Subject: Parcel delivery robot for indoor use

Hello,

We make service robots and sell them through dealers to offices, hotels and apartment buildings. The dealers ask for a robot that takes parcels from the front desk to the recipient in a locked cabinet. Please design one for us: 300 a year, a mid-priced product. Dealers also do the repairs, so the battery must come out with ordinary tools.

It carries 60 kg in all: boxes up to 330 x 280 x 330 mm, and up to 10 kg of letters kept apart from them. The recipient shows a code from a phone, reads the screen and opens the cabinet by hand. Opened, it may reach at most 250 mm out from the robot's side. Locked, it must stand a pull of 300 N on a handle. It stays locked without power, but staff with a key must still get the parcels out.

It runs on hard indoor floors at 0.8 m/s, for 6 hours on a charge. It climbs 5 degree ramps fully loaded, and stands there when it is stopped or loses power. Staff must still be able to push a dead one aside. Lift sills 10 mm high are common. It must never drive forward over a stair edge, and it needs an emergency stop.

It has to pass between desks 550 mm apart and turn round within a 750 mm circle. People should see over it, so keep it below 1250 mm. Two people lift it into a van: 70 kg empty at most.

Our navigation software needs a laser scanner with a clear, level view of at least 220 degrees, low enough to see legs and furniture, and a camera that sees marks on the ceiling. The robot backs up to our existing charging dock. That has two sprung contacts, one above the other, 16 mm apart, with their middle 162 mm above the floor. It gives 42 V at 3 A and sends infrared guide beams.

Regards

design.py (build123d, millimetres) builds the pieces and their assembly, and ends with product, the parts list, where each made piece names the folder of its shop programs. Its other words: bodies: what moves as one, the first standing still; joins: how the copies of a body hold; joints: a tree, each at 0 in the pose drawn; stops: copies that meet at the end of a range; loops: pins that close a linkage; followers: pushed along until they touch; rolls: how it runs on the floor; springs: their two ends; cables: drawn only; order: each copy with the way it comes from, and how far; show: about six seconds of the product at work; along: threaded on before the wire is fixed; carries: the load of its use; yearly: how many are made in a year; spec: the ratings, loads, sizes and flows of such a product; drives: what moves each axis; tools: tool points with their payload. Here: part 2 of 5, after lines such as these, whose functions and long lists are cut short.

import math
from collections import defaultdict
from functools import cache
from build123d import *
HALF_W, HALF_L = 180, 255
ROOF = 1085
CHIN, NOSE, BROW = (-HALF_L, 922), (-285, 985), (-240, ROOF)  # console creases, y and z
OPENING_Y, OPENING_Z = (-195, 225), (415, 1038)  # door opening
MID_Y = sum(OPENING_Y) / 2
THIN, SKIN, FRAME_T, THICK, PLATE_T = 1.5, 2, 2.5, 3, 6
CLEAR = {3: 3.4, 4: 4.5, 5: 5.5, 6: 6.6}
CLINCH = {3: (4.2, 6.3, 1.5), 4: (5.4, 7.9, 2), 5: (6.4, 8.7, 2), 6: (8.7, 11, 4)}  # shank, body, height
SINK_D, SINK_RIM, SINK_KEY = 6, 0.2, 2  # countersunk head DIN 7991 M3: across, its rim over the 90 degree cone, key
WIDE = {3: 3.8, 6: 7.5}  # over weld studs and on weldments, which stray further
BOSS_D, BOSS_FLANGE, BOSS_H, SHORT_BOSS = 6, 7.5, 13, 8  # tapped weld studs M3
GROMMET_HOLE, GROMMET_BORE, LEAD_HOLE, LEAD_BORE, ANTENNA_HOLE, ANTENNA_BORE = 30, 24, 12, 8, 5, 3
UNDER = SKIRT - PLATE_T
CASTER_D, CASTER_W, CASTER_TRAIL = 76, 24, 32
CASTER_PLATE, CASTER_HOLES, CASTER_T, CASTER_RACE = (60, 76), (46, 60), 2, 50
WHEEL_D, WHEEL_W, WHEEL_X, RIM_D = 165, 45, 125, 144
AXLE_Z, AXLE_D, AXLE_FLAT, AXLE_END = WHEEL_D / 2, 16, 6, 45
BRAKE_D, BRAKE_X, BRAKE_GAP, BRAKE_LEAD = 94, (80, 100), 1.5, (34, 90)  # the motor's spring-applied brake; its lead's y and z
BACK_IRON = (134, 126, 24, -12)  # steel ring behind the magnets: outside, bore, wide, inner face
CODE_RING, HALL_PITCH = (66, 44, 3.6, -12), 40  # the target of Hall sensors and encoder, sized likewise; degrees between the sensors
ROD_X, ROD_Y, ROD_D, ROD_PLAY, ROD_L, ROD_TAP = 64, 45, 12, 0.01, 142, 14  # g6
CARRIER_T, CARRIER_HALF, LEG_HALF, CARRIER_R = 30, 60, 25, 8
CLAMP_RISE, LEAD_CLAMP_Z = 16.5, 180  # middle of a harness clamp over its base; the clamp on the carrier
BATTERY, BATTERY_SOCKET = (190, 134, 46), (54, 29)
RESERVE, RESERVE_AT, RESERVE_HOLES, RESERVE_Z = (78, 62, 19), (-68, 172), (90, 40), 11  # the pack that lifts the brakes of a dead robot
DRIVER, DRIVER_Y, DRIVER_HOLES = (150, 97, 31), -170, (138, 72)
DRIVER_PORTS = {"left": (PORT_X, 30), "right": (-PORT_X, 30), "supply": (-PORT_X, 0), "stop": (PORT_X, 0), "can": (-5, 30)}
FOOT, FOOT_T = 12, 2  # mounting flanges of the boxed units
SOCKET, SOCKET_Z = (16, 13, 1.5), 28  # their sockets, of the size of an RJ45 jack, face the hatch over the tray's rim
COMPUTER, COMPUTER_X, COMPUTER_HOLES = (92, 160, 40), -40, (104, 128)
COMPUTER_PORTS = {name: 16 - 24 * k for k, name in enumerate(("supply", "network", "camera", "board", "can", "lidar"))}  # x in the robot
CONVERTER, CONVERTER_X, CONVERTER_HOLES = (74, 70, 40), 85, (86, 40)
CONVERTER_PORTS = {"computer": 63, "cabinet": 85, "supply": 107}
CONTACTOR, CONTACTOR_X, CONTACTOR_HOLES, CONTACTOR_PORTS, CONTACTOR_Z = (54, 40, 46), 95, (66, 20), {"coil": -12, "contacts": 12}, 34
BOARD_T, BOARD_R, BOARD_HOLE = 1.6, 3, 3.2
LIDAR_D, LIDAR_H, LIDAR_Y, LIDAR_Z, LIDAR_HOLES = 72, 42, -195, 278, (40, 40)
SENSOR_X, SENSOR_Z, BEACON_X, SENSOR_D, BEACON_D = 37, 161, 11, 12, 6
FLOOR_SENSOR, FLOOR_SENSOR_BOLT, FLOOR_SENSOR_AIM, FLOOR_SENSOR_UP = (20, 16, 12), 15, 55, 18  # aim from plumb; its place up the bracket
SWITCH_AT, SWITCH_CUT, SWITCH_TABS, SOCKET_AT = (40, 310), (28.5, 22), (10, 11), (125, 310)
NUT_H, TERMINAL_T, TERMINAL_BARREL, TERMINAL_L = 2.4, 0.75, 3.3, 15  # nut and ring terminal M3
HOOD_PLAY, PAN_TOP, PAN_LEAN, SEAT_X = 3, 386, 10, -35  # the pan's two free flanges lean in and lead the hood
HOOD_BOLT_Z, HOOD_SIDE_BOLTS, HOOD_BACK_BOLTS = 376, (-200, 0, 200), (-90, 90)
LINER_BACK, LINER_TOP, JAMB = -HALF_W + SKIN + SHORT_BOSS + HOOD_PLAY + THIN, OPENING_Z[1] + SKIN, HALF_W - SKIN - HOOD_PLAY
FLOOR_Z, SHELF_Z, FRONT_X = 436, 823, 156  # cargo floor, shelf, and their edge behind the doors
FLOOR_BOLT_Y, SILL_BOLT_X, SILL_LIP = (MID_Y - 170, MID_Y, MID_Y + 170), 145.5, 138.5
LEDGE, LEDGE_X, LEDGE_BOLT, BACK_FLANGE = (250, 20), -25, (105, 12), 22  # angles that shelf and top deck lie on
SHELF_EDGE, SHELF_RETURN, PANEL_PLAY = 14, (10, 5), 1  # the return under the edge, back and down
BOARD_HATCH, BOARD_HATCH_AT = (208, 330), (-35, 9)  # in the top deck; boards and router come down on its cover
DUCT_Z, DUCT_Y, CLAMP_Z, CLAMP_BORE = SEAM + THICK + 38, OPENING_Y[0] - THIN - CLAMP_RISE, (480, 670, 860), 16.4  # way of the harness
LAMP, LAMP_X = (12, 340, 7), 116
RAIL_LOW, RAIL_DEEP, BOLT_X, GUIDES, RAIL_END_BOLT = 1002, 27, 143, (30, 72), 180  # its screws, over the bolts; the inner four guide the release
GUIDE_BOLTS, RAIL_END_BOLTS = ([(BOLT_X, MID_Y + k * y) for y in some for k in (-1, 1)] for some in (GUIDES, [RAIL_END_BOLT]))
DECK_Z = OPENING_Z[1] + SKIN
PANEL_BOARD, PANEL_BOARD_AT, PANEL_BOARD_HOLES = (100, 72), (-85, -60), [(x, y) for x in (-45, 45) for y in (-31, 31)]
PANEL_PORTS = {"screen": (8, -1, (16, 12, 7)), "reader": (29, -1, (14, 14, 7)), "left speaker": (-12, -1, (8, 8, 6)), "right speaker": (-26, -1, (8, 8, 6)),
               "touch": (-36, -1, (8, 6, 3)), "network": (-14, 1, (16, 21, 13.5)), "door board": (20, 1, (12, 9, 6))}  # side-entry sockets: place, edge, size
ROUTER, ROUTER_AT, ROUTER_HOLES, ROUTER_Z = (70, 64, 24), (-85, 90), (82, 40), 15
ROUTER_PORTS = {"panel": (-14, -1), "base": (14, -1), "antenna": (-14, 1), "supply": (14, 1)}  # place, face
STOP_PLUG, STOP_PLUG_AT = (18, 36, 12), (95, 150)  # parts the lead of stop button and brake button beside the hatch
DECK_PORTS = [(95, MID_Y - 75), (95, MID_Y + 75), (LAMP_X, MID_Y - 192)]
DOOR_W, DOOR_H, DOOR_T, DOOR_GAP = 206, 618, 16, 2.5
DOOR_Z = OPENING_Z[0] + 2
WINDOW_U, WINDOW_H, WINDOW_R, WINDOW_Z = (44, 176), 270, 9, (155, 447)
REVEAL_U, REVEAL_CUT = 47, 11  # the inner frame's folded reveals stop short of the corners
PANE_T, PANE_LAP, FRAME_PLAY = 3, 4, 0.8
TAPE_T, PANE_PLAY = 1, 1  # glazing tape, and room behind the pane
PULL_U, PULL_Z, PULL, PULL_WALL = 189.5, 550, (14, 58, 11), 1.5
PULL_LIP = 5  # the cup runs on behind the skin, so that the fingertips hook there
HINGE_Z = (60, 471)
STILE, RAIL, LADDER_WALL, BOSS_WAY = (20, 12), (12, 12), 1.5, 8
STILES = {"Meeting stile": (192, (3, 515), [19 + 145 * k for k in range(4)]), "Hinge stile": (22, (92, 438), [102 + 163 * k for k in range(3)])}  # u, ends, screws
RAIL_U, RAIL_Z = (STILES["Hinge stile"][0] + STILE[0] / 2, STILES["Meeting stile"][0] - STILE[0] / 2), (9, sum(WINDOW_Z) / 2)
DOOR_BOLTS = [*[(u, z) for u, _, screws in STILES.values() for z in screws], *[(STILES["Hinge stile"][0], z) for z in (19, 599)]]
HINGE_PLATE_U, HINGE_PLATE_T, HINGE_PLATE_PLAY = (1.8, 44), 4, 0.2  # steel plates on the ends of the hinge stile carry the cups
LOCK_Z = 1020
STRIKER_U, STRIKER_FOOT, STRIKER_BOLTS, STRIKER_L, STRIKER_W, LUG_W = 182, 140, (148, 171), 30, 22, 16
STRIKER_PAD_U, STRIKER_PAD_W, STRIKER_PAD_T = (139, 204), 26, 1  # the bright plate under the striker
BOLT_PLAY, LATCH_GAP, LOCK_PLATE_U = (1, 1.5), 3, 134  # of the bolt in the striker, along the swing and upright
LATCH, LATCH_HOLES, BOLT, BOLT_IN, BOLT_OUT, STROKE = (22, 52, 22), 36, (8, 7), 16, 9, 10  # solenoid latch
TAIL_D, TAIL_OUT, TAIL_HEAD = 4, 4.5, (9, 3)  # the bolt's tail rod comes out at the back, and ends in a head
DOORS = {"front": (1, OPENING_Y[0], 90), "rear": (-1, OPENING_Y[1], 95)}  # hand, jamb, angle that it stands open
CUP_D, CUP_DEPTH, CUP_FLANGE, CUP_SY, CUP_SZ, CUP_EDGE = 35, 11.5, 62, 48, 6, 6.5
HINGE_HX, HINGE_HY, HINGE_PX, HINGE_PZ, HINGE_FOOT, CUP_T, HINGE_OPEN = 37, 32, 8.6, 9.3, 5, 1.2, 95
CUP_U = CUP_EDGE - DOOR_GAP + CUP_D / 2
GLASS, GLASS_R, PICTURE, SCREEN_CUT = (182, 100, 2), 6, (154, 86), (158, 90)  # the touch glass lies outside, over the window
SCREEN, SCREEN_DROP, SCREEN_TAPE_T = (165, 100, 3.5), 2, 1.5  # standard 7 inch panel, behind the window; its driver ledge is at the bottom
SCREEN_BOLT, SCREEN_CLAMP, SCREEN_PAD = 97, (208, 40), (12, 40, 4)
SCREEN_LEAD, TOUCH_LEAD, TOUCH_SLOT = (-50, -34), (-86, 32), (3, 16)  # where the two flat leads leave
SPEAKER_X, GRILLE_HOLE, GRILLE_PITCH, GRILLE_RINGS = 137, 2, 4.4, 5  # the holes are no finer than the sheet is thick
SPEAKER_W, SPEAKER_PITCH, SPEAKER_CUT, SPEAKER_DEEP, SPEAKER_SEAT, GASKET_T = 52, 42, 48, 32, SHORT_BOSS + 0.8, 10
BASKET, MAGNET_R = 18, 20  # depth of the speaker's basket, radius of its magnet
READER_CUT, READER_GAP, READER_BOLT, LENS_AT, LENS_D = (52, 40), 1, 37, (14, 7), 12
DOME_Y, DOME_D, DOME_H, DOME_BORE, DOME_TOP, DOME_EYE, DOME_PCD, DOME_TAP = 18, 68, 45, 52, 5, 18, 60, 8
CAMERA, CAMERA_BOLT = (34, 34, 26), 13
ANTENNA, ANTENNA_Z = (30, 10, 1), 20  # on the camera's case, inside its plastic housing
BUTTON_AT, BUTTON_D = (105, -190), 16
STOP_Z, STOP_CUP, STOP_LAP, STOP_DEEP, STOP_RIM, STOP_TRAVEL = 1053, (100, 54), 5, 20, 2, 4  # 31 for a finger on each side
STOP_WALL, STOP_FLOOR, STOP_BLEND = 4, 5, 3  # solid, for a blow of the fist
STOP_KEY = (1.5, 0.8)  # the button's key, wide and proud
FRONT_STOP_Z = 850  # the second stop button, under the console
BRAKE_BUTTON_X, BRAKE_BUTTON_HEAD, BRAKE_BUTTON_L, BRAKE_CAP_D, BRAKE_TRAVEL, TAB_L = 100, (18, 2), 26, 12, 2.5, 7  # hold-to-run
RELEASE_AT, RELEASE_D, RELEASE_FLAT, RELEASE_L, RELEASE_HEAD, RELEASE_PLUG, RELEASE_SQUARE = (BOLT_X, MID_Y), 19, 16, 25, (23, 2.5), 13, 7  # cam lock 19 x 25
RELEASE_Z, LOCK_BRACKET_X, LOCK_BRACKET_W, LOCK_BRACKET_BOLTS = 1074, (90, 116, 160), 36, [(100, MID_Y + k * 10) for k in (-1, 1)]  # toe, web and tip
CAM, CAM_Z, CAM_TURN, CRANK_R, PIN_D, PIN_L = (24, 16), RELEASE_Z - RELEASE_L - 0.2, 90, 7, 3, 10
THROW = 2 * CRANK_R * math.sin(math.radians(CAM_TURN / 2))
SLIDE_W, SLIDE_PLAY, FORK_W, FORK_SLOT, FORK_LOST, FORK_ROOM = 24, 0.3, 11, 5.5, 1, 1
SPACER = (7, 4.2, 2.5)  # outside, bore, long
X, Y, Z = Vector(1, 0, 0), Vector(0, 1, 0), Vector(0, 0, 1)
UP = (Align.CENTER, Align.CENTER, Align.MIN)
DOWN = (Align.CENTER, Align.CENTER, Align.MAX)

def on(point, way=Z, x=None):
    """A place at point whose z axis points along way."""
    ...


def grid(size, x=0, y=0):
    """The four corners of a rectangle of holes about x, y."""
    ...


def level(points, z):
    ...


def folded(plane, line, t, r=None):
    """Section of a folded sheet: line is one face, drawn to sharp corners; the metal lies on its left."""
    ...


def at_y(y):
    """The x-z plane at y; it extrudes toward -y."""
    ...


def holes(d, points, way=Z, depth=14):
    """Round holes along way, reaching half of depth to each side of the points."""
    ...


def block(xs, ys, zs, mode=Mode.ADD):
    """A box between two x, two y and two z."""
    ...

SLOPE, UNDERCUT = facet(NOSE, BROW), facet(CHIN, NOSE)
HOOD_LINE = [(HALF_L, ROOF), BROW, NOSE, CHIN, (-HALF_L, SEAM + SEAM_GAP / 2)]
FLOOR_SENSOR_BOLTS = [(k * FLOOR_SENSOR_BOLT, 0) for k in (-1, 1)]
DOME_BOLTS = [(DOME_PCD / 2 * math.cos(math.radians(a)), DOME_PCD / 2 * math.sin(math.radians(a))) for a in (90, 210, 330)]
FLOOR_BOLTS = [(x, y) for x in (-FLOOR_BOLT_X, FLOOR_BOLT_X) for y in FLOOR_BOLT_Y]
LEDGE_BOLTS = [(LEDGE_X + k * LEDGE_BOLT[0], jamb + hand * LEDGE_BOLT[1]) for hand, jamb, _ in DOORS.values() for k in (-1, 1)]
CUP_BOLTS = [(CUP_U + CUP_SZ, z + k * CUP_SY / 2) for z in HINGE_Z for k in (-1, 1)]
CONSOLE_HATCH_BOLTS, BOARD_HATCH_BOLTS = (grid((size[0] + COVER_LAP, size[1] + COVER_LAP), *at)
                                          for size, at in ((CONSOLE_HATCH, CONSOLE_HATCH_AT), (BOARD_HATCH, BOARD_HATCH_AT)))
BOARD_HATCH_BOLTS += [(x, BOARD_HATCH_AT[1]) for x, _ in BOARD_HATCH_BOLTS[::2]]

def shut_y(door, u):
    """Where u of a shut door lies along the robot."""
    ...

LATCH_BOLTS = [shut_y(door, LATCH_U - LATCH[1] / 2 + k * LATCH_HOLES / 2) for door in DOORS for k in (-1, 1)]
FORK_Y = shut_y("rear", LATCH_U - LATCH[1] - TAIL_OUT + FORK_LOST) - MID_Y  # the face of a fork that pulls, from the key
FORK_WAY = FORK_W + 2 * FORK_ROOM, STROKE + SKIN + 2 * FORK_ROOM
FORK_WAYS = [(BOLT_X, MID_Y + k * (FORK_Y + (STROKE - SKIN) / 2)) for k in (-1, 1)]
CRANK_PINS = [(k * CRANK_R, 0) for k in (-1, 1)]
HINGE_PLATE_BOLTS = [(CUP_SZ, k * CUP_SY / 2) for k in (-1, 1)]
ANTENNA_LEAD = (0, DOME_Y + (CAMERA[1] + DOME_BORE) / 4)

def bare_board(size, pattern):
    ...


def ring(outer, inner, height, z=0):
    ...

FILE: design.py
@cache
def make_cargo_floor():
    with BuildPart() as floor:
        with BuildSketch(Plane.XY.offset(FLOOR_Z)):
            with Locations(((LINER_BACK + PANEL_PLAY + FRONT_X) / 2, MID_Y)):
                RectangleRounded(FRONT_X - LINER_BACK - PANEL_PLAY, OPENING_Y[1] - OPENING_Y[0] - 2 * PANEL_PLAY, 2)
        extrude(amount=-THICK)
        holes(CLEAR[4], level(FLOOR_BOLTS + [(SILL_BOLT_X, y) for y in FLOOR_BOLT_Y], FLOOR_Z))
    return floor.part


@cache
def make_sill():
    top = FLOOR_Z - THICK
    with BuildPart() as sill:
        extrude(folded(at_y(OPENING_Y[1] - PANEL_PLAY), [(JAMB, OPENING_Z[0]), (FRONT_X, OPENING_Z[0]), (FRONT_X, top), (SILL_LIP, top)], THIN),
                amount=OPENING_Y[1] - OPENING_Y[0] - 2 * PANEL_PLAY)
        holes(CLINCH[4][0], [(SILL_BOLT_X, y, top) for y in FLOOR_BOLT_Y])
    return sill.part


def cross_panel(top, section):
    """A panel that lies on two ledges between the liner's end walls; section runs from its edge to the back."""
    front, rear, back = *OPENING_Y, LINER_BACK + PANEL_PLAY
    with BuildPart() as panel:
        extrude(folded(at_y(rear - PANEL_PLAY), [*section, (back, top), (back, top - BACK_FLANGE)], SKIN), amount=rear - front - 2 * PANEL_PLAY)
        holes(CLEAR[4] + 0.5, level(LEDGE_BOLTS, top))
    return panel.part


@cache
def make_shelf():
    """Its edge is folded down and back, so that a hand may lean on it."""
    low = SHELF_Z - SHELF_EDGE
    return cross_panel(SHELF_Z, [(FRONT_X - SHELF_RETURN[0], low - SHELF_RETURN[1]), (FRONT_X, low), (FRONT_X, SHELF_Z)])


@cache
def make_top_deck():
    with BuildPart() as deck:
        add(cross_panel(DECK_Z, [(JAMB, DECK_Z)]))
        holes(CLEAR[4], level(GUIDE_BOLTS + RAIL_END_BOLTS, DECK_Z))
        with BuildSketch(Plane.XY.offset(DECK_Z)):
            with Locations(BOARD_HATCH_AT):
                RectangleRounded(*BOARD_HATCH, 8)
            with Locations(*FORK_WAYS):
                RectangleRounded(*FORK_WAY, FORK_ROOM)
            with Locations(RELEASE_AT):  # room for the tips of the crank pins
                Circle(CRANK_R + PIN_D)
        extrude(amount=-SKIN, mode=Mode.SUBTRACT)
        holes(CLINCH[4][0], level(BOARD_HATCH_BOLTS + LOCK_BRACKET_BOLTS, DECK_Z))
        holes(LEAD_HOLE, level(DECK_PORTS, DECK_Z))
    return deck.part


@cache
def make_lock_rail():
    top, back = OPENING_Z[1], FRONT_X - RAIL_DEEP
    with BuildPart() as rail:
        extrude(folded(at_y(OPENING_Y[1] - PANEL_PLAY), [(back, RAIL_LOW), (FRONT_X, RAIL_LOW), (FRONT_X, top), (back, top)], SKIN),
                amount=OPENING_Y[1] - OPENING_Y[0] - 2 * PANEL_PLAY)
        with BuildSketch(Plane.YZ.offset(FRONT_X)):  # the strikers swing in here
            with Locations(*[(shut_y(door, STRIKER_U + 0.5), LOCK_Z) for door in DOORS]):
                RectangleRounded(12, LUG_W + 3, 1)
        extrude(amount=-SKIN, mode=Mode.SUBTRACT)
        for x, y in FORK_WAYS:  # notches for the forks of the release
            block((back, x + FORK_WAY[0] / 2), (y - FORK_WAY[1] / 2, y + FORK_WAY[1] / 2), (top - SKIN, top), Mode.SUBTRACT)
        with Locations(*[on((FRONT_X, y, LOCK_Z), X) for y in LATCH_BOLTS]):  # the latches' screws are sunk, clear of the strikers' screws
            CounterSinkHole(CLEAR[3] / 2, SINK_D / 2, depth=2 * SKIN, counter_sink_angle=90)
        holes(CLINCH[4][0], level(GUIDE_BOLTS + RAIL_END_BOLTS, top))
    return rail.part


@cache
def make_release_cam():
    """A double crank on the lock's square, its top at z = 0."""
    with BuildPart() as cam:
        with BuildSketch():
            SlotOverall(*CAM)
            Rectangle(RELEASE_SQUARE + 0.2, RELEASE_SQUARE + 0.2, mode=Mode.SUBTRACT)
        extrude(amount=-THICK)
        holes(PIN_D, level(CRANK_PINS, 0))
    return cam.part


@cache
def make_release_slide():
    """It lies on z = 0 about the key's axis, locked, and draws toward +y; the two slides' tongues pass each other beside that axis."""
    rod, half, pin = LOCK_Z - DECK_Z, SLIDE_W / 2, Vector(CRANK_R, 0).rotate(Axis.Z, -CAM_TURN / 2)
    with BuildPart() as slide:
        extrude(folded(Plane.YZ, [(FORK_Y, rod - TAIL_HEAD[0] / 2 - 1), (FORK_Y, SKIN), (half, SKIN)], SKIN), amount=FORK_W / 2, both=True)
        with BuildSketch() as plate:
            end = GUIDES[1] + SPACER[0]
            Polygon((0.5, -half), (half, -half), (half, end), (-half, end), (-half, half + 1), (0.5, half + 1), align=None)
            fillet(plate.vertices(), 1)
        extrude(amount=SKIN)
        with BuildSketch():
            with Locations(*[(0, y - THROW / 2) for y in GUIDES]):
                SlotCenterToCenter(STROKE, SPACER[0] + SLIDE_PLAY, rotation=90)
            with Locations(((pin.X + CRANK_R) / 2, pin.Y)):  # the crank pin's yoke
                SlotCenterToCenter(PIN_D + 1, PIN_D + SLIDE_PLAY)
        extrude(amount=SKIN, mode=Mode.SUBTRACT)
        with BuildSketch(at_y(FORK_Y)):  # the fork straddles the bolt's tail
            with Locations((0, rod - TAIL_D)):
                SlotCenterToCenter(2 * TAIL_D, FORK_SLOT, rotation=90)
        extrude(amount=SKIN, mode=Mode.SUBTRACT)
    return slide.part


@cache
def make_lock_bracket():
    toe, web, tip = LOCK_BRACKET_X
    with BuildPart() as bracket:
        extrude(folded(at_y(MID_Y), [(toe, DECK_Z), (web, DECK_Z), (web, RELEASE_Z - SKIN), (tip, RELEASE_Z - SKIN)], SKIN), amount=LOCK_BRACKET_W / 2, both=True)
        with BuildSketch(Plane.XY.offset(RELEASE_Z)):  # double-D cut-out of a 19 mm cam lock
            with Locations(RELEASE_AT):
                Circle(RELEASE_D / 2 + 0.1)
                Rectangle(2 * RELEASE_D, RELEASE_FLAT + 0.2, mode=Mode.INTERSECT)
        extrude(amount=-SKIN, mode=Mode.SUBTRACT)
        holes(CLEAR[4] + 1, level(LOCK_BRACKET_BOLTS, DECK_Z))  # it is set to the forks before these screws are tightened
    return bracket.part


# ---------------------------------------------------------------- hood of the cabinet

def hood_side():
    """A side wall, its outer face on x = 0 and its metal toward -x."""
    with BuildPart() as side:
        with BuildSketch(Plane.YZ) as outline:
            Polygon(*HOOD_LINE, (HALF_L, HOOD_LINE[-1][1]), align=None)
            for crease, r in ((BROW, 2 * SKIN), (NOSE, 2 * SKIN), (CHIN, SKIN)):
                fillet(outline.vertices().sort_by_distance((*crease, 0))[0], r)
        extrude(amount=-SKIN)
    return side.part


@cache
def make_door_surround():
    with BuildPart() as side:
        add(hood_side())
        with BuildSketch(Plane.YZ):
            with Locations((MID_Y, sum(OPENING_Z) / 2)):
                RectangleRounded(OPENING_Y[1] - OPENING_Y[0], OPENING_Z[1] - OPENING_Z[0], 1)
        extrude(amount=-SKIN, mode=Mode.SUBTRACT)
    return side.part


@cache
def make_blind_side():
    with BuildPart() as side:
        add(hood_side())
        holes(4 + 2 * HOOD_PLAY, [(0, y, HOOD_BOLT_Z) for y in HOOD_SIDE_BOLTS], X)
    return side.part


@cache
def make_console_front():
    """Front wall, console and roof in one strip."""
    with BuildPart() as front:
        extrude(folded(Plane.YZ, HOOD_LINE, SKIN), amount=HALF_W - SKIN, both=True)
        with BuildSketch(SLOPE):
            RectangleRounded(*SCREEN_CUT, 2)
            with Locations(TOUCH_LEAD):
                RectangleRounded(*TOUCH_SLOT, 1)
            with GridLocations(2 * SPEAKER_X, 0, 2, 1):  # speaker grilles
                Circle(GRILLE_HOLE / 2)
                for k in range(1, GRILLE_RINGS + 1):
                    with PolarLocations(k * GRILLE_PITCH, 6 * k):
                        Circle(GRILLE_HOLE / 2)
        extrude(amount=-SKIN, mode=Mode.SUBTRACT)
        with BuildSketch(UNDERCUT):
            RectangleRounded(*READER_CUT, 4)
        extrude(amount=-SKIN, mode=Mode.SUBTRACT)
        with BuildSketch(at_y(-HALF_L)):  # for the cup of the front stop button
            with Locations((0, FRONT_STOP_Z)):
                SlotOverall(STOP_CUP[0] + 0.8, STOP_CUP[1] + 0.8)
        extrude(amount=-SKIN, mode=Mode.SUBTRACT)
        holes(BUTTON_D + 0.4, level([BUTTON_AT], ROOF))
        holes(GROMMET_HOLE, level([RELEASE_AT], ROOF))
        holes(LEAD_HOLE, [(0, DOME_Y, ROOF)])
        holes(ANTENNA_HOLE, level([ANTENNA_LEAD], ROOF))
        holes(CLEAR[3], [(x, DOME_Y + y, ROOF) for x, y in DOME_BOLTS + [(k * CAMERA_BOLT, 0) for k in (-1, 1)]])
    return front.part


@cache
def make_hood_back():
    with BuildPart() as back:
        block((SKIN - HALF_W, HALF_W - SKIN), (HALF_L - SKIN, HALF_L), (HOOD_LINE[-1][1], ROOF - SKIN))
        holes(4 + 2 * HOOD_PLAY, [(x, HALF_L, HOOD_BOLT_Z) for x in HOOD_BACK_BOLTS], Y)
        holes(BUTTON_D + 0.4, [(BRAKE_BUTTON_X, HALF_L, STOP_Z)], Y)
        with BuildSketch(at_y(HALF_L)):
            with Locations((0, STOP_Z)):
                SlotOverall(STOP_CUP[0] + 0.8, STOP_CUP[1] + 0.8)
        extrude(amount=SKIN, mode=Mode.SUBTRACT)
    return back.part


@cache
def make_screen_clamp():
    """A strap on two weld bosses; its foam pads press on the two ends of the screen's back."""
    with BuildPart() as clamp:
        with BuildSketch():
            RectangleRounded(*SCREEN_CLAMP, 4)
        extrude(amount=THIN)
        holes(WIDE[3], [(k * SCREEN_BOLT, 0, 0) for k in (-1, 1)])
    return clamp.part


@cache
def make_reader_plate():
    with BuildPart() as plate:
        with BuildSketch():
            RectangleRounded(READER_CUT[0] - 2 * READER_GAP, READER_CUT[1] - 2 * READER_GAP, 4 - READER_GAP)
            with Locations(LENS_AT):
                Circle(LENS_D / 2, mode=Mode.SUBTRACT)
        extrude(amount=-SKIN)
    return plate.part


@cache
def make_camera_housing():
    """Plastic, on the roof, round the camera that reads the ceiling."""
    with BuildPart() as housing:
        Cylinder(DOME_D / 2, DOME_H, align=UP)
        chamfer(housing.edges().group_by(Axis.Z)[-1], 1)
        Cylinder(DOME_BORE / 2, DOME_H - DOME_TOP, align=UP, mode=Mode.SUBTRACT)
        Cylinder(DOME_EYE / 2, DOME_H, align=UP, mode=Mode.SUBTRACT)
        with Locations(*DOME_BOLTS):
            Cylinder(1.5, DOME_TAP, align=UP, mode=Mode.SUBTRACT)
            Cylinder(1.25, DOME_TAP + 2, align=UP, mode=Mode.SUBTRACT)
    return housing.part


@cache
def make_stop_cup():
    """The yellow recess of the stop button, long enough for finger and thumb; its flange seats at z = 0."""
    floor = STOP_RIM - STOP_DEEP
    with BuildPart() as cup:
        with BuildSketch():
            SlotOverall(*STOP_CUP)
        extrude(amount=floor - STOP_FLOOR)
        chamfer(cup.edges().group_by(Axis.Z)[0], 0.5)
        with BuildSketch():
            SlotOverall(*[size + 2 * STOP_LAP for size in STOP_CUP])
        extrude(amount=STOP_RIM)
        with BuildSketch(Plane.XY.offset(floor)):
            SlotOverall(*[size - 2 * STOP_WALL for size in STOP_CUP])
        extrude(amount=STOP_DEEP, mode=Mode.SUBTRACT)
        fillet(cup.edges(Select.LAST).group_by(Axis.Z)[0], STOP_BLEND)
        with BuildSketch(Plane.XY.offset(floor)):  # 16 mm panel hole with its key notch
            Circle(BUTTON_D / 2 + 0.2)
            Rectangle(BUTTON_D / 2 + STOP_KEY[1] + 0.3, STOP_KEY[0] + 0.4, align=(Align.MIN, Align.CENTER))
        extrude(amount=-STOP_FLOOR, mode=Mode.SUBTRACT)
    return cup.part


# ---------------------------------------------------------------- doors: outer face on x = 0, u along y

def door_skin(hand):
    bend = 2 * THIN
    with BuildPart() as skin:
        extrude(folded(Plane.XY.offset(bend), [(-DOOR_T, 0), (0, 0), (0, DOOR_W), (-DOOR_T, DOOR_W)], THIN), amount=DOOR_H - 2 * bend)
        extrude(folded(at_y(DOOR_W - bend), [(-DOOR_T, 0), (0, 0), (0, DOOR_H), (-DOOR_T, DOOR_H)], THIN), amount=DOOR_W - 2 * bend)
        for u in (0, DOOR_W - THIN):  # the upright flanges run on to close the corners
            block((-DOOR_T, -bend), (u, u + THIN), (0.5, DOOR_H - 0.5))
        with BuildSketch(Plane.YZ):
            with Locations(*[(sum(WINDOW_U) / 2, z) for z in WINDOW_Z]):
                RectangleRounded(WINDOW_U[1] - WINDOW_U[0], WINDOW_H, WINDOW_R)
            with Locations((PULL_U, PULL_Z)):
                RectangleRounded(*PULL[:2], 3)
        extrude(amount=-THIN, mode=Mode.SUBTRACT)
        if hand < 0:
            mirror(about=Plane.XZ, mode=Mode.REPLACE)
    return skin.part


def door_frame(hand):
    """The inner frame: its reveals fold forward, and end just behind the panes."""
    bend, edge, tip, u0, u1 = 2 * THIN, THIN + FRAME_PLAY, -THIN - TAPE_T - PANE_T - PANE_PLAY, REVEAL_U, WINDOW_U[1]
    with BuildPart() as frame:
        block((-DOOR_T, THIN - DOOR_T), (edge, DOOR_W - edge), (edge, DOOR_H - edge))
        for z in WINDOW_Z:
            low, high = z - WINDOW_H / 2, z + WINDOW_H / 2
            block((-DOOR_T, 0), (u0 - bend, u1 + bend), (low - bend, high + bend), Mode.SUBTRACT)
            for line in ([(tip, u0), (-DOOR_T, u0), (-DOOR_T, u0 - bend)], [(-DOOR_T, u1 + bend), (-DOOR_T, u1), (tip, u1)]):
                extrude(folded(Plane.XY.offset(low + REVEAL_CUT), line, THIN), amount=WINDOW_H - 2 * REVEAL_CUT)
            for line in ([(tip, low), (-DOOR_T, low), (-DOOR_T, low - bend)], [(-DOOR_T, high + bend), (-DOOR_T, high), (tip, high)]):
                extrude(folded(at_y(u1 - REVEAL_CUT), line, THIN), amount=u1 - u0 - 2 * REVEAL_CUT)
        holes(CUP_D + 0.4, [(-DOOR_T, CUP_U, z) for z in HINGE_Z], X)
        holes(CLEAR[5], [(-DOOR_T, u, z) for u, z in CUP_BOLTS], X)
        holes(WIDE[3], [(-DOOR_T, u, z) for u, z in DOOR_BOLTS], X)
        holes(CLEAR[5], [(-DOOR_T, u, LOCK_Z - DOOR_Z) for u in STRIKER_BOLTS], X)
        if hand < 0:
            mirror(about=Plane.XZ, mode=Mode.REPLACE)
    return frame.part


@cache
def make_front_door_skin():
    return door_skin(1)


@cache
def make_rear_door_skin():
    return door_skin(-1)


@cache
def make_front_door_frame():
    return door_frame(1)


@cache
def make_rear_door_frame():
    return door_frame(-1)


@cache
def make_pane():
    with BuildPart() as pane:
        with BuildSketch():
            RectangleRounded(WINDOW_U[1] - WINDOW_U[0] + 2 * PANE_LAP, WINDOW_H + 2 * PANE_LAP, 4)
        extrude(amount=PANE_T)
    return pane.part


@cache
def make_glazing_tape():
    with BuildPart() as tape:
        with BuildSketch():
            RectangleRounded(WINDOW_U[1] - WINDOW_U[0] + 2 * PANE_LAP, WINDOW_H + 2 * PANE_LAP, 4)
            RectangleRounded(WINDOW_U[1] - WINDOW_U[0], WINDOW_H, WINDOW_R, mode=Mode.SUBTRACT)
        extrude(amount=TAPE_T)
    return tape.part


def ladder_tube(section, length, screws=()):
    """About its middle, along x; z runs through the door, and the weld bosses pass it."""
    with BuildPart() as tube:
        with BuildSketch(Plane.YZ):
            RectangleRounded(*section, LADDER_WALL + 0.5)
            RectangleRounded(*[size - 2 * LADDER_WALL for size in section], 0.5, mode=Mode.SUBTRACT)
        extrude(amount=length / 2, both=True)
        if screws:
            holes(BOSS_WAY, [(x, 0, 0) for x in screws])
    return tube.part


def stile_sizes(name):
    """Its length, and its holes from the middle."""
    _, (low, high), screws = STILES[name]
    return high - low, [z - (low + high) / 2 for z in screws]


@cache
def make_meeting_stile():
    return ladder_tube(STILE, *stile_sizes("Meeting stile"))


@cache
def make_hinge_stile():
    return ladder_tube(STILE, *stile_sizes("Hinge stile"))


@cache
def make_door_rail():
    return ladder_tube(RAIL, RAIL_U[1] - RAIL_U[0])


@cache
def make_hinge_plate():
    """About the cup, with u along x. A fork takes the stile's end, and the lower plate stands on the bottom rail; the welding jig pins both bores."""
    half, stile = HINGE_Z[0] - RAIL_Z[0] - RAIL[0] / 2, STILES["Hinge stile"]
    fork = half - (stile[1][0] - HINGE_Z[0])
    with BuildPart() as plate:
        with BuildSketch():
            with Locations((sum(HINGE_PLATE_U) / 2 - CUP_U, 0)):
                RectangleRounded(HINGE_PLATE_U[1] - HINGE_PLATE_U[0], 2 * half, 1)
            with Locations(*[(stile[0] - CUP_U, k * half) for k in (-1, 1)]):
                Rectangle(STILE[0] + HINGE_PLATE_PLAY, 2 * fork, mode=Mode.SUBTRACT)
            Circle((CUP_D + HINGE_PLATE_PLAY) / 2, mode=Mode.SUBTRACT)  # for the 35 mm cup
        extrude(amount=HINGE_PLATE_T / 2, both=True)
        holes(4, level(HINGE_PLATE_BOLTS, 0))
    return plate.part


@cache
def make_door_pull():
    """A finger cup behind the skin's slot; its rim at z = 0."""
    with BuildPart() as pull:
        with BuildSketch():
            RectangleRounded(PULL[0] + PULL_LIP + 2 * PULL_WALL, PULL[1] + 2 * PULL_WALL, 3 + PULL_WALL)
        extrude(amount=-PULL[2] - PULL_WALL)
        with BuildSketch():
            RectangleRounded(PULL[0] + PULL_LIP, PULL[1], 3)
        extrude(amount=-PULL[2], mode=Mode.SUBTRACT)
    return pull.part


@cache
def make_striker():
    """On its pad, x = 0, with u along y; turned over, it serves the other door."""
    with BuildPart() as striker:
        extrude(folded(Plane.XY, [(0, STRIKER_FOOT), (0, STRIKER_U), (-STRIKER_L, STRIKER_U)], THICK), amount=LUG_W / 2, both=True)
        block((-THICK, 0), (STRIKER_FOOT, STRIKER_U - 2 * THICK - 1), (-STRIKER_W / 2, STRIKER_W / 2))
        reach, wide, high = BOLT_X - HALF_W + DOOR_T + STRIKER_PAD_T, *(size / 2 + play for size, play in zip(BOLT, BOLT_PLAY))
        block((reach - wide, reach + wide), (STRIKER_U - THICK, STRIKER_U), (-high, high), Mode.SUBTRACT)
        holes(CLEAR[4], [(0, u, 0) for u in STRIKER_BOLTS], X)
    return striker.part


@cache
def make_striker_pad():
    """On the door's back, x = 0, with u along y."""
    with BuildPart() as pad:
        with BuildSketch(Plane.YZ):
            with Locations((sum(STRIKER_PAD_U) / 2, 0)):
                RectangleRounded(STRIKER_PAD_U[1] - STRIKER_PAD_U[0], STRIKER_PAD_W, 1)
        extrude(amount=-STRIKER_PAD_T)
        holes(CLEAR[4], [(0, u, 0) for u in STRIKER_BOLTS], X)
    return pad.part


@cache
def make_lock_plate():
    """Welded into the top corner of the skin, behind the inner frame; it takes the striker's screws."""
    half = DOOR_Z + DOOR_H - THIN - LOCK_Z
    with BuildPart() as plate:
        block((THIN, THIN + THICK), (LOCK_PLATE_U, DOOR_W - THIN), (-half, half))
        holes(CLINCH[4][0], [(0, u, 0) for u in STRIKER_BOLTS], X)
    return plate.part

# ---------------------------------------------------------------- bought: hub motor, z outward along the axle

@cache
def make_hub_axle():
    flat = ROD_X - WHEEL_X
    with BuildPart() as axle:
        with Locations((0, 0, AXLE_END - WHEEL_X)):
            Cylinder(AXLE_D / 2, WHEEL_X - AXLE_END, align=UP)
            Cylinder(4, WHEEL_X - AXLE_END - 6, align=UP, mode=Mode.SUBTRACT)  # the lead's bore
        block((-AXLE_D, AXLE_D), (-AXLE_D, -AXLE_FLAT), (flat - CARRIER_T / 2 - 0.1, flat + CARRIER_T / 2 + 0.1), Mode.SUBTRACT)
        add(ring(16.96, 8, 16.5 - flat - CARRIER_T / 2, flat + CARRIER_T / 2 + 0.1))  # seat of the brake, and journals of the two 6003 bearings
        add(ring(21, 8, 18.6, -11.8))
    return axle.part


@cache
def make_hub_stator():
    with BuildPart() as stator:
        with BuildSketch():
            Circle(59.5)
            Circle(36, mode=Mode.SUBTRACT)
            with PolarLocations(52, 27):
                Rectangle(16, 4, mode=Mode.SUBTRACT)
        extrude(amount=11, both=True)
        add(ring(73, 21, 6, -3))
    return stator.part


@cache
def make_hub_winding():
    with BuildPart() as winding:
        for z in (-15.5, 11):  # end turns
            add(ring(113, 89, 4.5, z))
        with PolarLocations(50.5, 27):
            Box(10, 3.6, 22)
    return winding.part


@cache
def make_hub_sensor_board():
    """Three Hall sensors and the encoder's head."""
    with BuildPart() as board:
        add(ring(70, 44, 1.6, -4.6))
        with Locations((0, 0, -4.6)):
            with PolarLocations(29, 4, angular_range=4 * HALL_PITCH):
                Box(5, 4, 3, align=DOWN)
    return board.part


@cache
def make_hub_rotor():
    with BuildPart() as rotor:
        with BuildSketch(Plane.XZ):
            Polygon((0, 22), (60, 22), (62, 20), (RIM_D / 2 - 3, 20), (RIM_D / 2, 22), (RIM_D / 2, -18), (63, -18), (63, 17), (22, 17), (22, 7), (17.5, 7),
                    (17.5, 17), (14, 17), (14, 18), (0, 18), align=None)
        revolve(axis=Axis.Z)
        add(make_hub_back_iron(), mode=Mode.SUBTRACT)
    return rotor.part


@cache
def make_hub_back_iron():
    """Cast into the rim, it closes the flux from magnet to magnet."""
    return ring(*BACK_IRON)


@cache
def make_hub_code_ring():
    """Bonded over the cover's boss; it has a track of 30 poles for the Hall sensors, and a fine one for the encoder."""
    with BuildPart() as code:
        add(ring(*CODE_RING))
        add(ring(48, CODE_RING[1], 6, CODE_RING[3] - 6))  # its sleeve stops on the cover
    return code.part


@cache
def make_hub_magnets():
    with BuildPart() as magnets:
        add(ring(126, 120, 24, -12))
        with PolarLocations(60, 30):
            Box(4, 1, 24, mode=Mode.SUBTRACT)
    return magnets.part


@cache
def make_hub_cover():
    with BuildPart() as cover:
        with BuildSketch(Plane.XZ):
            Polygon((8.7, -25), (22, -25), (25, -22), (RIM_D / 2, -22), (RIM_D / 2, -18), (22, -18), (22, -12), (17.5, -12), (17.5, -22), (14, -22), (14, -23),
                    (8.7, -23), align=None)
        revolve(axis=Axis.Z)
        with Locations((0, 0, -22)):  # heads of its six screws
            with PolarLocations(67, 6):
                Cylinder(3, 1.2, align=DOWN)
    return cover.part


@cache
def make_hub_bearing():
    return ring(35, 17, 10)


@cache
def make_hub_brake():
    """Magnet, armature and counter plate, keyed to the axle; its springs pinch the disc when the coil is dead."""
    back, r = BRAKE_X[0] - WHEEL_X, BRAKE_D / 2
    with BuildPart() as brake:
        with BuildSketch(Plane.XZ):
            Polygon((8.48, back), (r, back), (r, back + 19), (22, back + 19), (22, back + 17), (r - 4, back + 17), (r - 4, back + 14), (8.48, back + 14), align=None)
        revolve(axis=Axis.Z)
    return brake.part


@cache
def make_hub_brake_disc():
    """The friction disc, splined to the motor's cover."""
    with BuildPart() as disc:
        add(ring(BRAKE_D - 10, 20, 2.8, BRAKE_X[0] - WHEEL_X + 14.1))
        add(ring(40, 20, 5, BRAKE_X[1] - WHEEL_X - 5))
    return disc.part


@cache
def make_drive_tyre():
    with BuildPart() as tyre:
        add(ring(WHEEL_D, RIM_D, WHEEL_W, -WHEEL_W / 2))
        fillet([e for e in tyre.edges().filter_by(GeomType.CIRCLE) if e.radius > RIM_D / 2 + 1], 7)
        for z in (-9, 7):  # tread grooves
            add(ring(WHEEL_D + 2, WHEEL_D - 3, 2, z), mode=Mode.SUBTRACT)
    return tyre.part


# ---------------------------------------------------------------- bought: caster, seated at z = 0, trailing toward +x

CASTER_AXLE = Location((CASTER_TRAIL, 0, CASTER_D / 2 - UNDER), (90, 0, 0))
CROWN, FORK_GAP = -CASTER_T - 12, CASTER_W + 8


@cache
def make_caster_plate():
    with BuildPart() as plate:
        with BuildSketch():
            RectangleRounded(*CASTER_PLATE, 6)
        extrude(amount=-CASTER_T)
        holes(CLEAR[6], level(grid(CASTER_HOLES), 0))
        with Locations((0, 0, -CASTER_T)):
            Cone(CASTER_RACE / 2 - 2, CASTER_RACE / 2 - 6, 6, align=DOWN)  # upper ball race
            Cylinder(5, -CROWN + 1, align=DOWN)  # king pin
        with Locations((0, 0, CROWN - CASTER_T - 0.1)):
            Cylinder(9, 2.5, align=DOWN)
    return plate.part


@cache
def make_caster_fork():
    half, low = FORK_GAP / 2 + CASTER_T, CASTER_D / 2 - UNDER
    with BuildPart() as fork:
        extrude(folded(Plane.YZ, [(half, -UNDER), (half, CROWN), (-half, CROWN), (-half, -UNDER)], CASTER_T), amount=CASTER_D, both=True)
        with BuildSketch(Plane.XZ):
            Polygon((-CASTER_RACE / 2, CROWN), (-CASTER_RACE / 2, CROWN - 8), (CASTER_TRAIL - 8, low - 6), (CASTER_TRAIL + 10, low),
                    (CASTER_TRAIL + 6, CROWN - 22), (CASTER_RACE / 2, CROWN), align=None)
            with Locations((CASTER_TRAIL, low)):
                Circle(10.5)
        extrude(amount=CASTER_D, both=True, mode=Mode.INTERSECT)
        with Locations((0, 0, CROWN)):
            Cone(CASTER_RACE / 2, CASTER_RACE / 2 - 2, 5.9, align=UP)  # lower ball race
        holes(10.2, [(0, 0, CROWN)], Z, 30)
        with Locations(CASTER_AXLE):
            Cylinder(4, 2 * CASTER_D, mode=Mode.SUBTRACT)
    return fork.part


@cache
def make_caster_axle():
    with BuildPart() as axle:
        Cylinder(4, FORK_GAP + 2 * CASTER_T)
        for way in (Z, -Z):
            with BuildSketch(Plane(on(way * (FORK_GAP / 2 + CASTER_T), way))):
                RegularPolygon(6, 6, major_radius=False)
            extrude(amount=4)
    return axle.part


@cache
def make_caster_guard():
    """Both thread guards on the axle's sleeve."""
    with BuildPart() as guard:
        with BuildSketch(Plane.XZ):
            half = [(6, CASTER_W / 2 - 1), (27, CASTER_W / 2 - 1), (27, CASTER_W / 2 + 0.5), (9, FORK_GAP / 2), (4, FORK_GAP / 2)]
            Polygon(*half, *[(r, -z) for r, z in half[::-1]], align=None)
        revolve(axis=Axis.Z)
    return guard.part


@cache
def make_caster_rim():
    with BuildPart() as rim:
        add(ring(CASTER_D - 11, 12.1, CASTER_W, -CASTER_W / 2))
        add(ring(CASTER_D - 7, CASTER_D - 12, 8, -4))  # the tread is moulded over this rib
        holes(55, [(0, 0, k * CASTER_W / 2) for k in (-1, 1)], Z, 2.4)
    return rim.part


@cache
def make_caster_tyre():
    with BuildPart() as tyre:
        add(ring(CASTER_D, CASTER_D - 11, CASTER_W, -CASTER_W / 2))
        fillet([e for e in tyre.edges().filter_by(GeomType.CIRCLE) if e.radius > CASTER_D / 2 - 1], 4.5)
        Cylinder(CASTER_D / 2 - 3.5, 8, mode=Mode.SUBTRACT)
    return tyre.part


# ---------------------------------------------------------------- bought: hinge, shut; x into the cabinet, z off the liner

@cache
def make_hinge_arm():
    neck = HINGE_PZ + 11
    with BuildPart() as arm:
        with BuildSketch():  # mounting plate
            with Locations((HINGE_HX, 0)):
                SlotOverall(HINGE_HY + 14, 14, rotation=90)
                Rectangle(38, 16)
        extrude(amount=HINGE_FOOT)
        holes(4.2, [(HINGE_HX, k * HINGE_HY / 2, 0) for k in (-1, 1)])
        with Locations((HINGE_HX - 3, 0, HINGE_FOOT)):
            Box(46, 13, 10, align=UP)
        fillet(arm.edges().filter_by(Axis.X).group_by(Axis.Z)[-1], 1.5)
        with Locations((HINGE_HX - 17, 0, HINGE_FOOT + 10), (HINGE_HX + 8, 0, HINGE_FOOT + 10)):  # screws for side and depth
            Cylinder(3.2, 1.6)
        with BuildSketch(Plane.XZ):
            Polygon((-HINGE_PX - 2.1, neck), (3, neck), (HINGE_HX - 25, HINGE_FOOT + 3), (HINGE_HX - 25, HINGE_FOOT + 10), (5, neck + 5),
                    (-HINGE_PX - 2.1, neck + 5), align=None)
            with Locations((-HINGE_PX - 1.35, HINGE_PZ + 6)):
                Rectangle(1.5, 12)
            with Locations((-HINGE_PX, HINGE_PZ)):
                Circle(1.5)
        extrude(amount=3.8, both=True)
        holes(2.06, [(-HINGE_PX, 0, HINGE_PZ)], Y)
    return arm.part


@cache
def make_hinge_cup():
    middle = CUP_EDGE + CUP_D / 2
    with BuildPart() as cup:
        with BuildSketch(Plane.YZ):
            with Locations((0, middle)):
                Circle(CUP_D / 2 + CUP_T)
            with Locations((0, middle + CUP_SZ)):
                SlotOverall(CUP_FLANGE, 13)
                with GridLocations(CUP_SY, 0, 2, 1):
                    Circle(2.1, mode=Mode.SUBTRACT)
        extrude(amount=CUP_T)
        with Locations(on((0, 0, middle), -X)):
            Cylinder(CUP_D / 2, CUP_DEPTH, align=UP)
        with Locations(on((CUP_T, 0, middle), -X)):
            Cylinder(CUP_D / 2 - 0.6, CUP_DEPTH + 0.7, align=UP, mode=Mode.SUBTRACT)
        with Locations(on((-HINGE_PX, 0, HINGE_PZ), Y)):
            Cylinder(1, 14.8)
    return cup.part


# ---------------------------------------------------------------- bought: electrical units

def case(size, pattern, sockets=(), fins=0):
    """A boxed unit standing on z = 0, with a flange to each side; sockets are x, y, z and the way that they face."""
    with BuildPart() as unit:
        Box(*size, align=UP)
        fillet(unit.edges().filter_by(Axis.Z), 3)
        if fins:
            with Locations((0, 0, size[2])):
                with GridLocations(8, 0, fins, 1):
                    Box(5, size[1], 4, align=DOWN, mode=Mode.SUBTRACT)
        Box(size[0] + 2 * FOOT, size[1] - 8, FOOT_T, align=UP)
        holes(CLEAR[4], level(pattern, 0))
        for *point, way in sockets:
            with Locations(on(point, way)):
                Box(*SOCKET, align=UP)
                Box(SOCKET[0] - 4, SOCKET[1] - 4, SOCKET[2], align=UP, mode=Mode.SUBTRACT)
    return unit.part


@cache
def make_computer():
    return case(COMPUTER, grid(COMPUTER_HOLES), [(COMPUTER[0] / 2, COMPUTER_X - x, SOCKET_Z, X) for x in COMPUTER_PORTS.values()], 10)


@cache
def make_router():
    return case(ROUTER, grid(ROUTER_HOLES), [(k * ROUTER[0] / 2, -u, ROUTER_Z, k * X) for u, k in ROUTER_PORTS.values()])


@cache
def make_converter():
    return case(CONVERTER, grid(CONVERTER_HOLES), [(CONVERTER[0] / 2, CONVERTER_X - x, SOCKET_Z, X) for x in CONVERTER_PORTS.values()], 8)


@cache
def make_contactor():
    return case(CONTACTOR, grid(CONTACTOR_HOLES), [(v, CONTACTOR[1] / 2, CONTACTOR_Z, Y) for v in CONTACTOR_PORTS.values()])


@cache
def make_reserve_pack():
    return case(RESERVE, grid(RESERVE_HOLES), [(RESERVE[0] / 2, 0, RESERVE_Z, X)])


@cache
def make_wheel_driver():
    with BuildPart() as driver:
        Box(*DRIVER[:2], 4, align=UP)
        Box(DRIVER[0] - 26, *DRIVER[1:], align=UP)
        holes(CLEAR[4], level(grid(DRIVER_HOLES), 0))
        with Locations(*level(DRIVER_PORTS.values(), DRIVER[2])):
            Box(22, 12, 6, align=UP)
    return driver.part


@cache
def make_battery():
    with BuildPart() as pack:
        Box(*BATTERY, align=UP)
        fillet(pack.edges(), 3)
        with Locations(on((BATTERY[0] / 2, *BATTERY_SOCKET), X)):  # XT60 socket
            Box(16, 8, 2, align=UP)
    return pack.part


@cache
def make_lidar():
    with BuildPart() as lidar:
        with BuildSketch(Plane.XZ) as profile:
            r = LIDAR_D / 2
            Polygon((0, 0), (r, 0), (r, 18), (r - 1.5, 18), (r - 1.5, 20), (r, 20), (r - 1, LIDAR_H), (0, LIDAR_H), align=None)
            fillet(profile.vertices().sort_by_distance((r, LIDAR_H, 0))[0], 4)
        revolve(axis=Axis.Z)
        holes(3, level(grid(LIDAR_HOLES), 0))
        Box(10, 8, 4, align=DOWN)
    return lidar.part


def barrel(head, high, d, length, edge=0.5):
    """A panel fitting: its head above z = 0, its barrel below."""
    with BuildPart() as fitting:
        Cylinder(head / 2, high, align=UP)
        fillet(fitting.edges().group_by(Axis.Z)[-1], edge)
        Cylinder(d / 2, length, align=DOWN)
    return fitting.part


@cache
def make_range_sensor():
    return barrel(SENSOR_D + 2, 1, SENSOR_D, 20)


@cache
def make_dock_receiver():
    return barrel(BEACON_D + 1, 1, BEACON_D, 14)


@cache
def make_floor_sensor():
    """Its back, with the lead's socket, lies on z = 0, and it looks along +z."""
    with BuildPart() as sensor:
        Box(*FLOOR_SENSOR, align=UP)
        fillet(sensor.edges().filter_by(Axis.Z), 2)
        with BuildSketch():  # ears
            SlotCenterToCenter(2 * FLOOR_SENSOR_BOLT, 9)
        extrude(amount=THICK)
        holes(CLEAR[3], level(FLOOR_SENSOR_BOLTS, 0))
        holes(7, [(k * FLOOR_SENSOR[0] / 4, 0, FLOOR_SENSOR[2]) for k in (-1, 1)], Z, 1)  # lenses
    return sensor.part


@cache
def make_antenna():
    return slab(ANTENNA, 0.3)


@cache
def make_charge_socket():
    with BuildPart() as socket:
        add(barrel(SENSOR_D + 3, 2, SENSOR_D, 16))
        holes(5.7, [(0, 0, 0)], Z, 18)  # for a 5.5 x 2.1 plug
        with Locations((0, 0, -9)):
            Cylinder(1, 9, align=UP)
    return socket.part


@cache
def make_release_lock():
    with BuildPart() as lock:
        add(barrel(*RELEASE_HEAD, RELEASE_D, RELEASE_L, 1))
        for k in (-1, 1):  # flats
            block((-RELEASE_D, RELEASE_D), (k * RELEASE_FLAT / 2, k * RELEASE_D), (-RELEASE_L, 0), Mode.SUBTRACT)
        Cylinder(RELEASE_PLUG / 2 + 0.05, 3 * RELEASE_L, mode=Mode.SUBTRACT)
    return lock.part


@cache
def make_release_plug():
    with BuildPart() as plug:
        with Locations((0, 0, CAM_Z - RELEASE_Z)):
            Cylinder(RELEASE_PLUG / 2, RELEASE_Z - CAM_Z + RELEASE_HEAD[1], align=UP)
            Box(RELEASE_SQUARE, RELEASE_SQUARE, THICK - 0.3, align=DOWN)  # the cam's square
            Cylinder(2.5, 14, mode=Mode.SUBTRACT)
        Box(2.3, 7.8, 28, mode=Mode.SUBTRACT)  # keyway
    return plug.part


@cache
def make_ring_terminal():
    """Its ring lies on z = 0, and the wire leaves along +x."""
    with BuildPart() as terminal:
        with BuildSketch():
            Circle(2.85)
            with Locations((3, 0)):
                Rectangle(6, 2.8)
            Circle(1.6, mode=Mode.SUBTRACT)
        extrude(amount=TERMINAL_T)
        with Locations(on((5, 0, TERMINAL_BARREL / 2), X)):  # crimp barrel in its sleeve
            Cylinder(TERMINAL_BARREL / 2 + 0.5, TERMINAL_L - 5, align=UP)
    return terminal.part


@cache
def make_harness_clamp():
    """Its adhesive base lies on z = 0, and the harness runs along y."""
    with BuildPart() as clamp:
        Box(26, 20, 2, align=UP)
        Box(8, 6, CLAMP_RISE - CLAMP_BORE / 2, align=UP)
        with BuildSketch(Plane.XZ):
            with Locations((0, CLAMP_RISE)):
                RectangleRounded(CLAMP_BORE + 2.4, CLAMP_BORE + 2.4, 4.2)
                RectangleRounded(CLAMP_BORE, CLAMP_BORE, 3, mode=Mode.SUBTRACT)
        extrude(amount=3, both=True)
    return clamp.part


@cache
def make_green_button():
    with BuildPart() as button:
        add(barrel(BUTTON_D + 3, 3, BUTTON_D, 24))
        Cylinder(6, 9, align=UP)
        with Locations((0, 0, 9)):
            Cylinder(13, 6, align=UP)
        fillet(button.edges().group_by(Axis.Z)[-1], 4.5)
    return button.part


@cache
def make_brake_button_body():
    with BuildPart() as body:
        add(barrel(*BRAKE_BUTTON_HEAD, BUTTON_D, BRAKE_BUTTON_L))
        holes(BRAKE_CAP_D + 0.2, [(0, 0, 0)], Z, 4 * BRAKE_TRAVEL)  # the cap slides here
        with Locations(*[(k * 4, 0, -BRAKE_BUTTON_L) for k in (-1, 1)]):  # push-on tabs
            Box(0.5, 2.8, TAB_L, align=DOWN)
    return body.part


@cache
def make_brake_button_cap():
    with BuildPart() as cap:
        with Locations((0, 0, -BRAKE_TRAVEL)):
            Cylinder(BRAKE_CAP_D / 2, BRAKE_TRAVEL + BRAKE_BUTTON_HEAD[1], align=UP)
        fillet(cap.edges().group_by(Axis.Z)[-1], 0.3)
    return cap.part


@cache
def make_stop_body():
    with BuildPart() as body:
        add(barrel(20, 5, BUTTON_D, 9.5, 1.2))
        block((0, BUTTON_D / 2 + STOP_KEY[1]), (-STOP_KEY[0] / 2, STOP_KEY[0] / 2), (0.2 - STOP_FLOOR, 0))
        holes(0.82 * BUTTON_D + 0.3, [(0, 0, 5)], Z, 2 * STOP_TRAVEL + 2)  # the head's stem slides here
    return body.part


@cache
def make_stop_head():
    with BuildPart() as head:
        with Locations((0, 0, 13)):
            Cylinder(15, 14, align=UP)
        fillet(head.edges().group_by(Axis.Z)[-1], 7)
        fillet(head.edges().group_by(Axis.Z)[0], 1.5)
        with Locations((0, 0, 4.2)):
            Cylinder(0.41 * BUTTON_D, 20, align=UP)
        with BuildSketch(Plane.XY.offset(27)):  # arrows that show the way to turn
            for a in (0, 120, 240):
                SlotArc(CenterArc((0, 0), 5.7, a, 60), 1.05)
                with Locations(Rot(0, 0, a) * Pos(5.7, 0)):
                    RegularPolygon(2.1, 3, rotation=30)
        extrude(amount=-0.7, mode=Mode.SUBTRACT)
    return head.part


@cache
def make_stop_nut():
    with BuildPart() as nut:
        add(ring(20, BUTTON_D, 4, -STOP_FLOOR - 4))
        with PolarLocations(10, 12):
            Cylinder(1, 14, mode=Mode.SUBTRACT)
    return nut.part


@cache
def make_stop_contacts():
    with BuildPart() as contacts:
        with Locations((0, 0, -9.5)):  # coupling on the body's end
            Box(20, 20, 6, align=DOWN)
        fillet(contacts.edges().filter_by(Axis.Z), 2)
        with Locations((0, 0, -15.5)):
            with GridLocations(8.8, 0, 2, 1):
                Box(8.5, 17.8, 12.5, align=DOWN)
        with Locations(*level(grid((8.8, 13.32)), -28)):  # push-on tabs
            Box(2.8, 0.5, 6, align=DOWN)
    return contacts.part


@cache
def make_main_switch():
    with BuildPart() as switch:
        Box(31, 25, 2.2, align=UP)
        Box(SWITCH_CUT[0] - 0.3, SWITCH_CUT[1] - 0.3, 17, align=DOWN)
        with BuildSketch(Plane.XZ):
            Polygon((-13, 2), (13, 2), (13, 6), (0, 2.6), (-13, 2.6), align=None)  # rocker
            for k in (-1, 1):  # snap wedges
                Polygon((k * 14, -THIN), (k * 14.8, -THIN - 0.4), (k * 14, -11), align=None)
        extrude(amount=9, both=True)
        with Locations(*level(grid(SWITCH_TABS), -17)):
            Box(0.8, 6.3, 9, align=DOWN)
    return switch.part


@cache
def make_touch_glass():
    with BuildPart() as glass:
        with BuildSketch():
            RectangleRounded(*GLASS[:2], GLASS_R)
        extrude(amount=GLASS[2])
        with Locations((0, 0, GLASS[2])):  # the clear field in its black border
            Box(*PICTURE, 0.4, mode=Mode.SUBTRACT)
    return glass.part


@cache
def make_screen():
    """Its face on z = 0, about the middle of its active area."""
    with BuildPart() as screen:
        with Locations((0, -SCREEN_DROP)):
            Box(*SCREEN, align=DOWN)
        Box(*PICTURE, 0.6, mode=Mode.SUBTRACT)
        with Locations((*SCREEN_LEAD, -SCREEN[2])):  # socket
            Box(24, 6, 2, align=DOWN)
    return screen.part


@cache
def make_screen_tape():
    with BuildPart() as tape:
        with BuildSketch():
            with Locations((0, -SCREEN_DROP)):
                Rectangle(*SCREEN[:2])
            Rectangle(*SCREEN_CUT, mode=Mode.SUBTRACT)
        extrude(amount=-SCREEN_TAPE_T)
    return tape.part


@cache
def make_speaker_frame():
    """Its flange lies on z = 0, and it sounds toward +z."""
    a, b, screws = SPEAKER_CUT / 2 - 1.5, SPEAKER_CUT / 2 - 2, GridLocations(SPEAKER_PITCH, SPEAKER_PITCH, 2, 2).locations
    with BuildPart() as frame:
        with BuildSketch(Plane.XZ):
            Polygon((0, -BASKET), (b, -BASKET), (a + 0.9, 0), (a + 0.9, 0.8), (a, 0.8), (b - 0.9, 0.8 - BASKET), (0, 0.8 - BASKET), align=None)
        revolve(axis=Axis.Z)
        with PolarLocations((a + b) / 2, 4):  # windows behind the cone
            with Locations((0, 0, -0.48 * BASKET)):
                Box(12, 0.42 * SPEAKER_CUT, BASKET / 2, mode=Mode.SUBTRACT)
        with BuildSketch():
            with BuildSketch(mode=Mode.PRIVATE) as rounds:
                Circle(SPEAKER_W / 2)
                with Locations(screws):
                    Circle(CLEAR[3])
            make_hull(rounds.sketch.edges())
            Circle(a, mode=Mode.SUBTRACT)
            with Locations(screws):
                Circle(CLEAR[3] / 2, mode=Mode.SUBTRACT)
        extrude(amount=0.8)
        with Locations((0, 0, -BASKET), (0, 0, 3 - SPEAKER_DEEP)):  # pole plates
            Cylinder(MAGNET_R - 1, 3, align=DOWN)
        with Locations((0, 0, -BASKET)):
            Cylinder(8, SPEAKER_DEEP - BASKET, align=DOWN)
    return frame.part


@cache
def make_speaker_magnet():
    with BuildPart() as magnet:
        add(ring(2 * MAGNET_R, MAGNET_R, 8, 3 - SPEAKER_DEEP))
        chamfer(magnet.edges().filter_by(GeomType.CIRCLE), 0.5)
    return magnet.part


@cache
def make_speaker_cone():
    a, c, low, roll = SPEAKER_CUT / 2 - 1.5, 8.6, 2.5 - BASKET, 0.08 * SPEAKER_W
    with BuildPart() as cone:
        with BuildSketch(Plane.XZ):  # edge, roll, cone and dust cap
            with BuildLine():
                for z in (0.8, 1.2):
                    Line((a + 1.5, z), (a - 0.5, z))
                    ThreePointArc((a - 0.5, z), (a - 0.5 - roll / 2, z + 0.35 * roll), (a - 0.5 - roll, z))
                    Line((a - 0.5 - roll, z), (c, low + z))
                    ThreePointArc((c, low + z), (c / 2, low + z + 0.26 * c), (0, low + z + 0.35 * c))
                Line((a + 1.5, 0.8), (a + 1.5, 1.2))
                Line((0, low + 0.35 * c + 0.8), (0, low + 0.35 * c + 1.2))
            make_face()
        revolve(axis=Axis.Z)
        add(ring(SPEAKER_W - 1, 2 * a + 1, 1.2, 0.8))  # the card ring that holds the edge down
    return cone.part


@cache
def make_speaker_terminals():
    inner, outer = 0.9 - MAGNET_R, 0.8 - SPEAKER_CUT / 2
    with BuildPart() as terminals:
        block((-5, 5), (inner, inner - 2.8), (-BASKET, -BASKET - 1))
        for x in (-3, 3):
            block((x - 1.2, x + 1.2), (inner, outer), (-BASKET - 1, -BASKET - 1.5))
    return terminals.part


@cache
def make_speaker_gasket():
    """At its free thickness; the speaker's card ring presses it to 6.8."""
    return ring(SPEAKER_W - 1, SPEAKER_CUT - 2, GASKET_T)


@cache
def make_code_reader():
    """Its face at z = 0, the lens toward +z."""
    with BuildPart() as reader:
        Box(READER_CUT[0] + 6, READER_CUT[1] + 6, 18, align=DOWN)
        with Locations((0, 0, -SHORT_BOSS)):  # ears
            Box(2 * READER_BOLT + 12, 14, SKIN, align=DOWN)
        with Locations(LENS_AT):
            Cylinder(LENS_D / 2 - 0.2, SKIN - 0.5, align=UP)
        holes(CLEAR[3], [(k * READER_BOLT, 0, -SHORT_BOSS) for k in (-1, 1)])
    return reader.part


@cache
def make_ceiling_camera():
    with BuildPart() as camera:
        Box(*CAMERA, align=UP)
        Cylinder(DOME_EYE / 2 - 0.3, DOME_H - 1, align=UP)
        holes(3, [(k * CAMERA_BOLT, 0, 0) for k in (-1, 1)])
    return camera.part


@cache
def make_panel_computer():
    with BuildPart() as board:
        add(bare_board(PANEL_BOARD, PANEL_BOARD_HOLES))
        with Locations((-8, -3, BOARD_T)):  # heat sink
            Box(34, 34, 9, align=UP)
        for u, k, size in PANEL_PORTS.values():
            with Locations((u, k * (PANEL_BOARD[1] - size[1]) / 2, BOARD_T)):
                Box(*size, align=UP)
    return board.part


@cache
def make_latch_body():
    """Its seat on x = 0, its nose on y = 0."""
    with BuildPart() as body:
        block((-LATCH[0], 0), (-LATCH[1], 0), (-LATCH[2] / 2, LATCH[2] / 2))
        with Locations(on((BOLT_X - FRONT_X + SKIN, 0, 0), -Y)):  # the bolt is guided at the nose, and its tail at the back
            Box(BOLT[0] + 0.2, BOLT[1] + 0.2, BOLT_IN + STROKE, align=UP, mode=Mode.SUBTRACT)
            Cylinder(TAIL_D / 2 + 0.1, LATCH[1], align=UP, mode=Mode.SUBTRACT)
        holes(3, [(0, k * LATCH_HOLES / 2 - LATCH[1] / 2, 0) for k in (-1, 1)], X, 11)
    return body.part


@cache
def make_latch_bolt():
    x0, x1 = (BOLT_X - FRONT_X + SKIN + k * BOLT[0] / 2 for k in (-1, 1))
    with BuildPart() as bolt:
        with BuildSketch():  # its slope faces the door
            Polygon((x0, -BOLT_IN), (x1, -BOLT_IN), (x1, 1), (x0 + 1, BOLT_OUT), (x0, BOLT_OUT), align=None)
        extrude(amount=BOLT[1] / 2, both=True)
        with Locations(on(((x0 + x1) / 2, -LATCH[1] - TAIL_OUT, 0), Y)):
            Cylinder(TAIL_D / 2, LATCH[1], align=UP)
            Cylinder(TAIL_HEAD[0] / 2, TAIL_HEAD[1], align=DOWN)
    return bolt.part


def slab(size, edge):
    with BuildPart() as part:
        Box(*size, align=UP)
        fillet(part.edges().group_by(Axis.Z)[-1], edge)
    return part.part


@cache
def make_lamp():
    return slab(LAMP, 3)


@cache
def make_door_sensor():
    return slab((24, 12, 7), 1)


@cache
def make_stop_plug():
    return slab(STOP_PLUG, 2)


def stud(d, height, edge):
    with BuildPart() as part:
        Cylinder(d / 2, height, align=UP)
        chamfer(part.edges().filter_by(GeomType.CIRCLE), edge)
    return part.part


@cache
def make_magnet():
    return stud(10, 3, 0.2)


@cache
def make_bumper(height):
    return stud(10, height, 0.8)
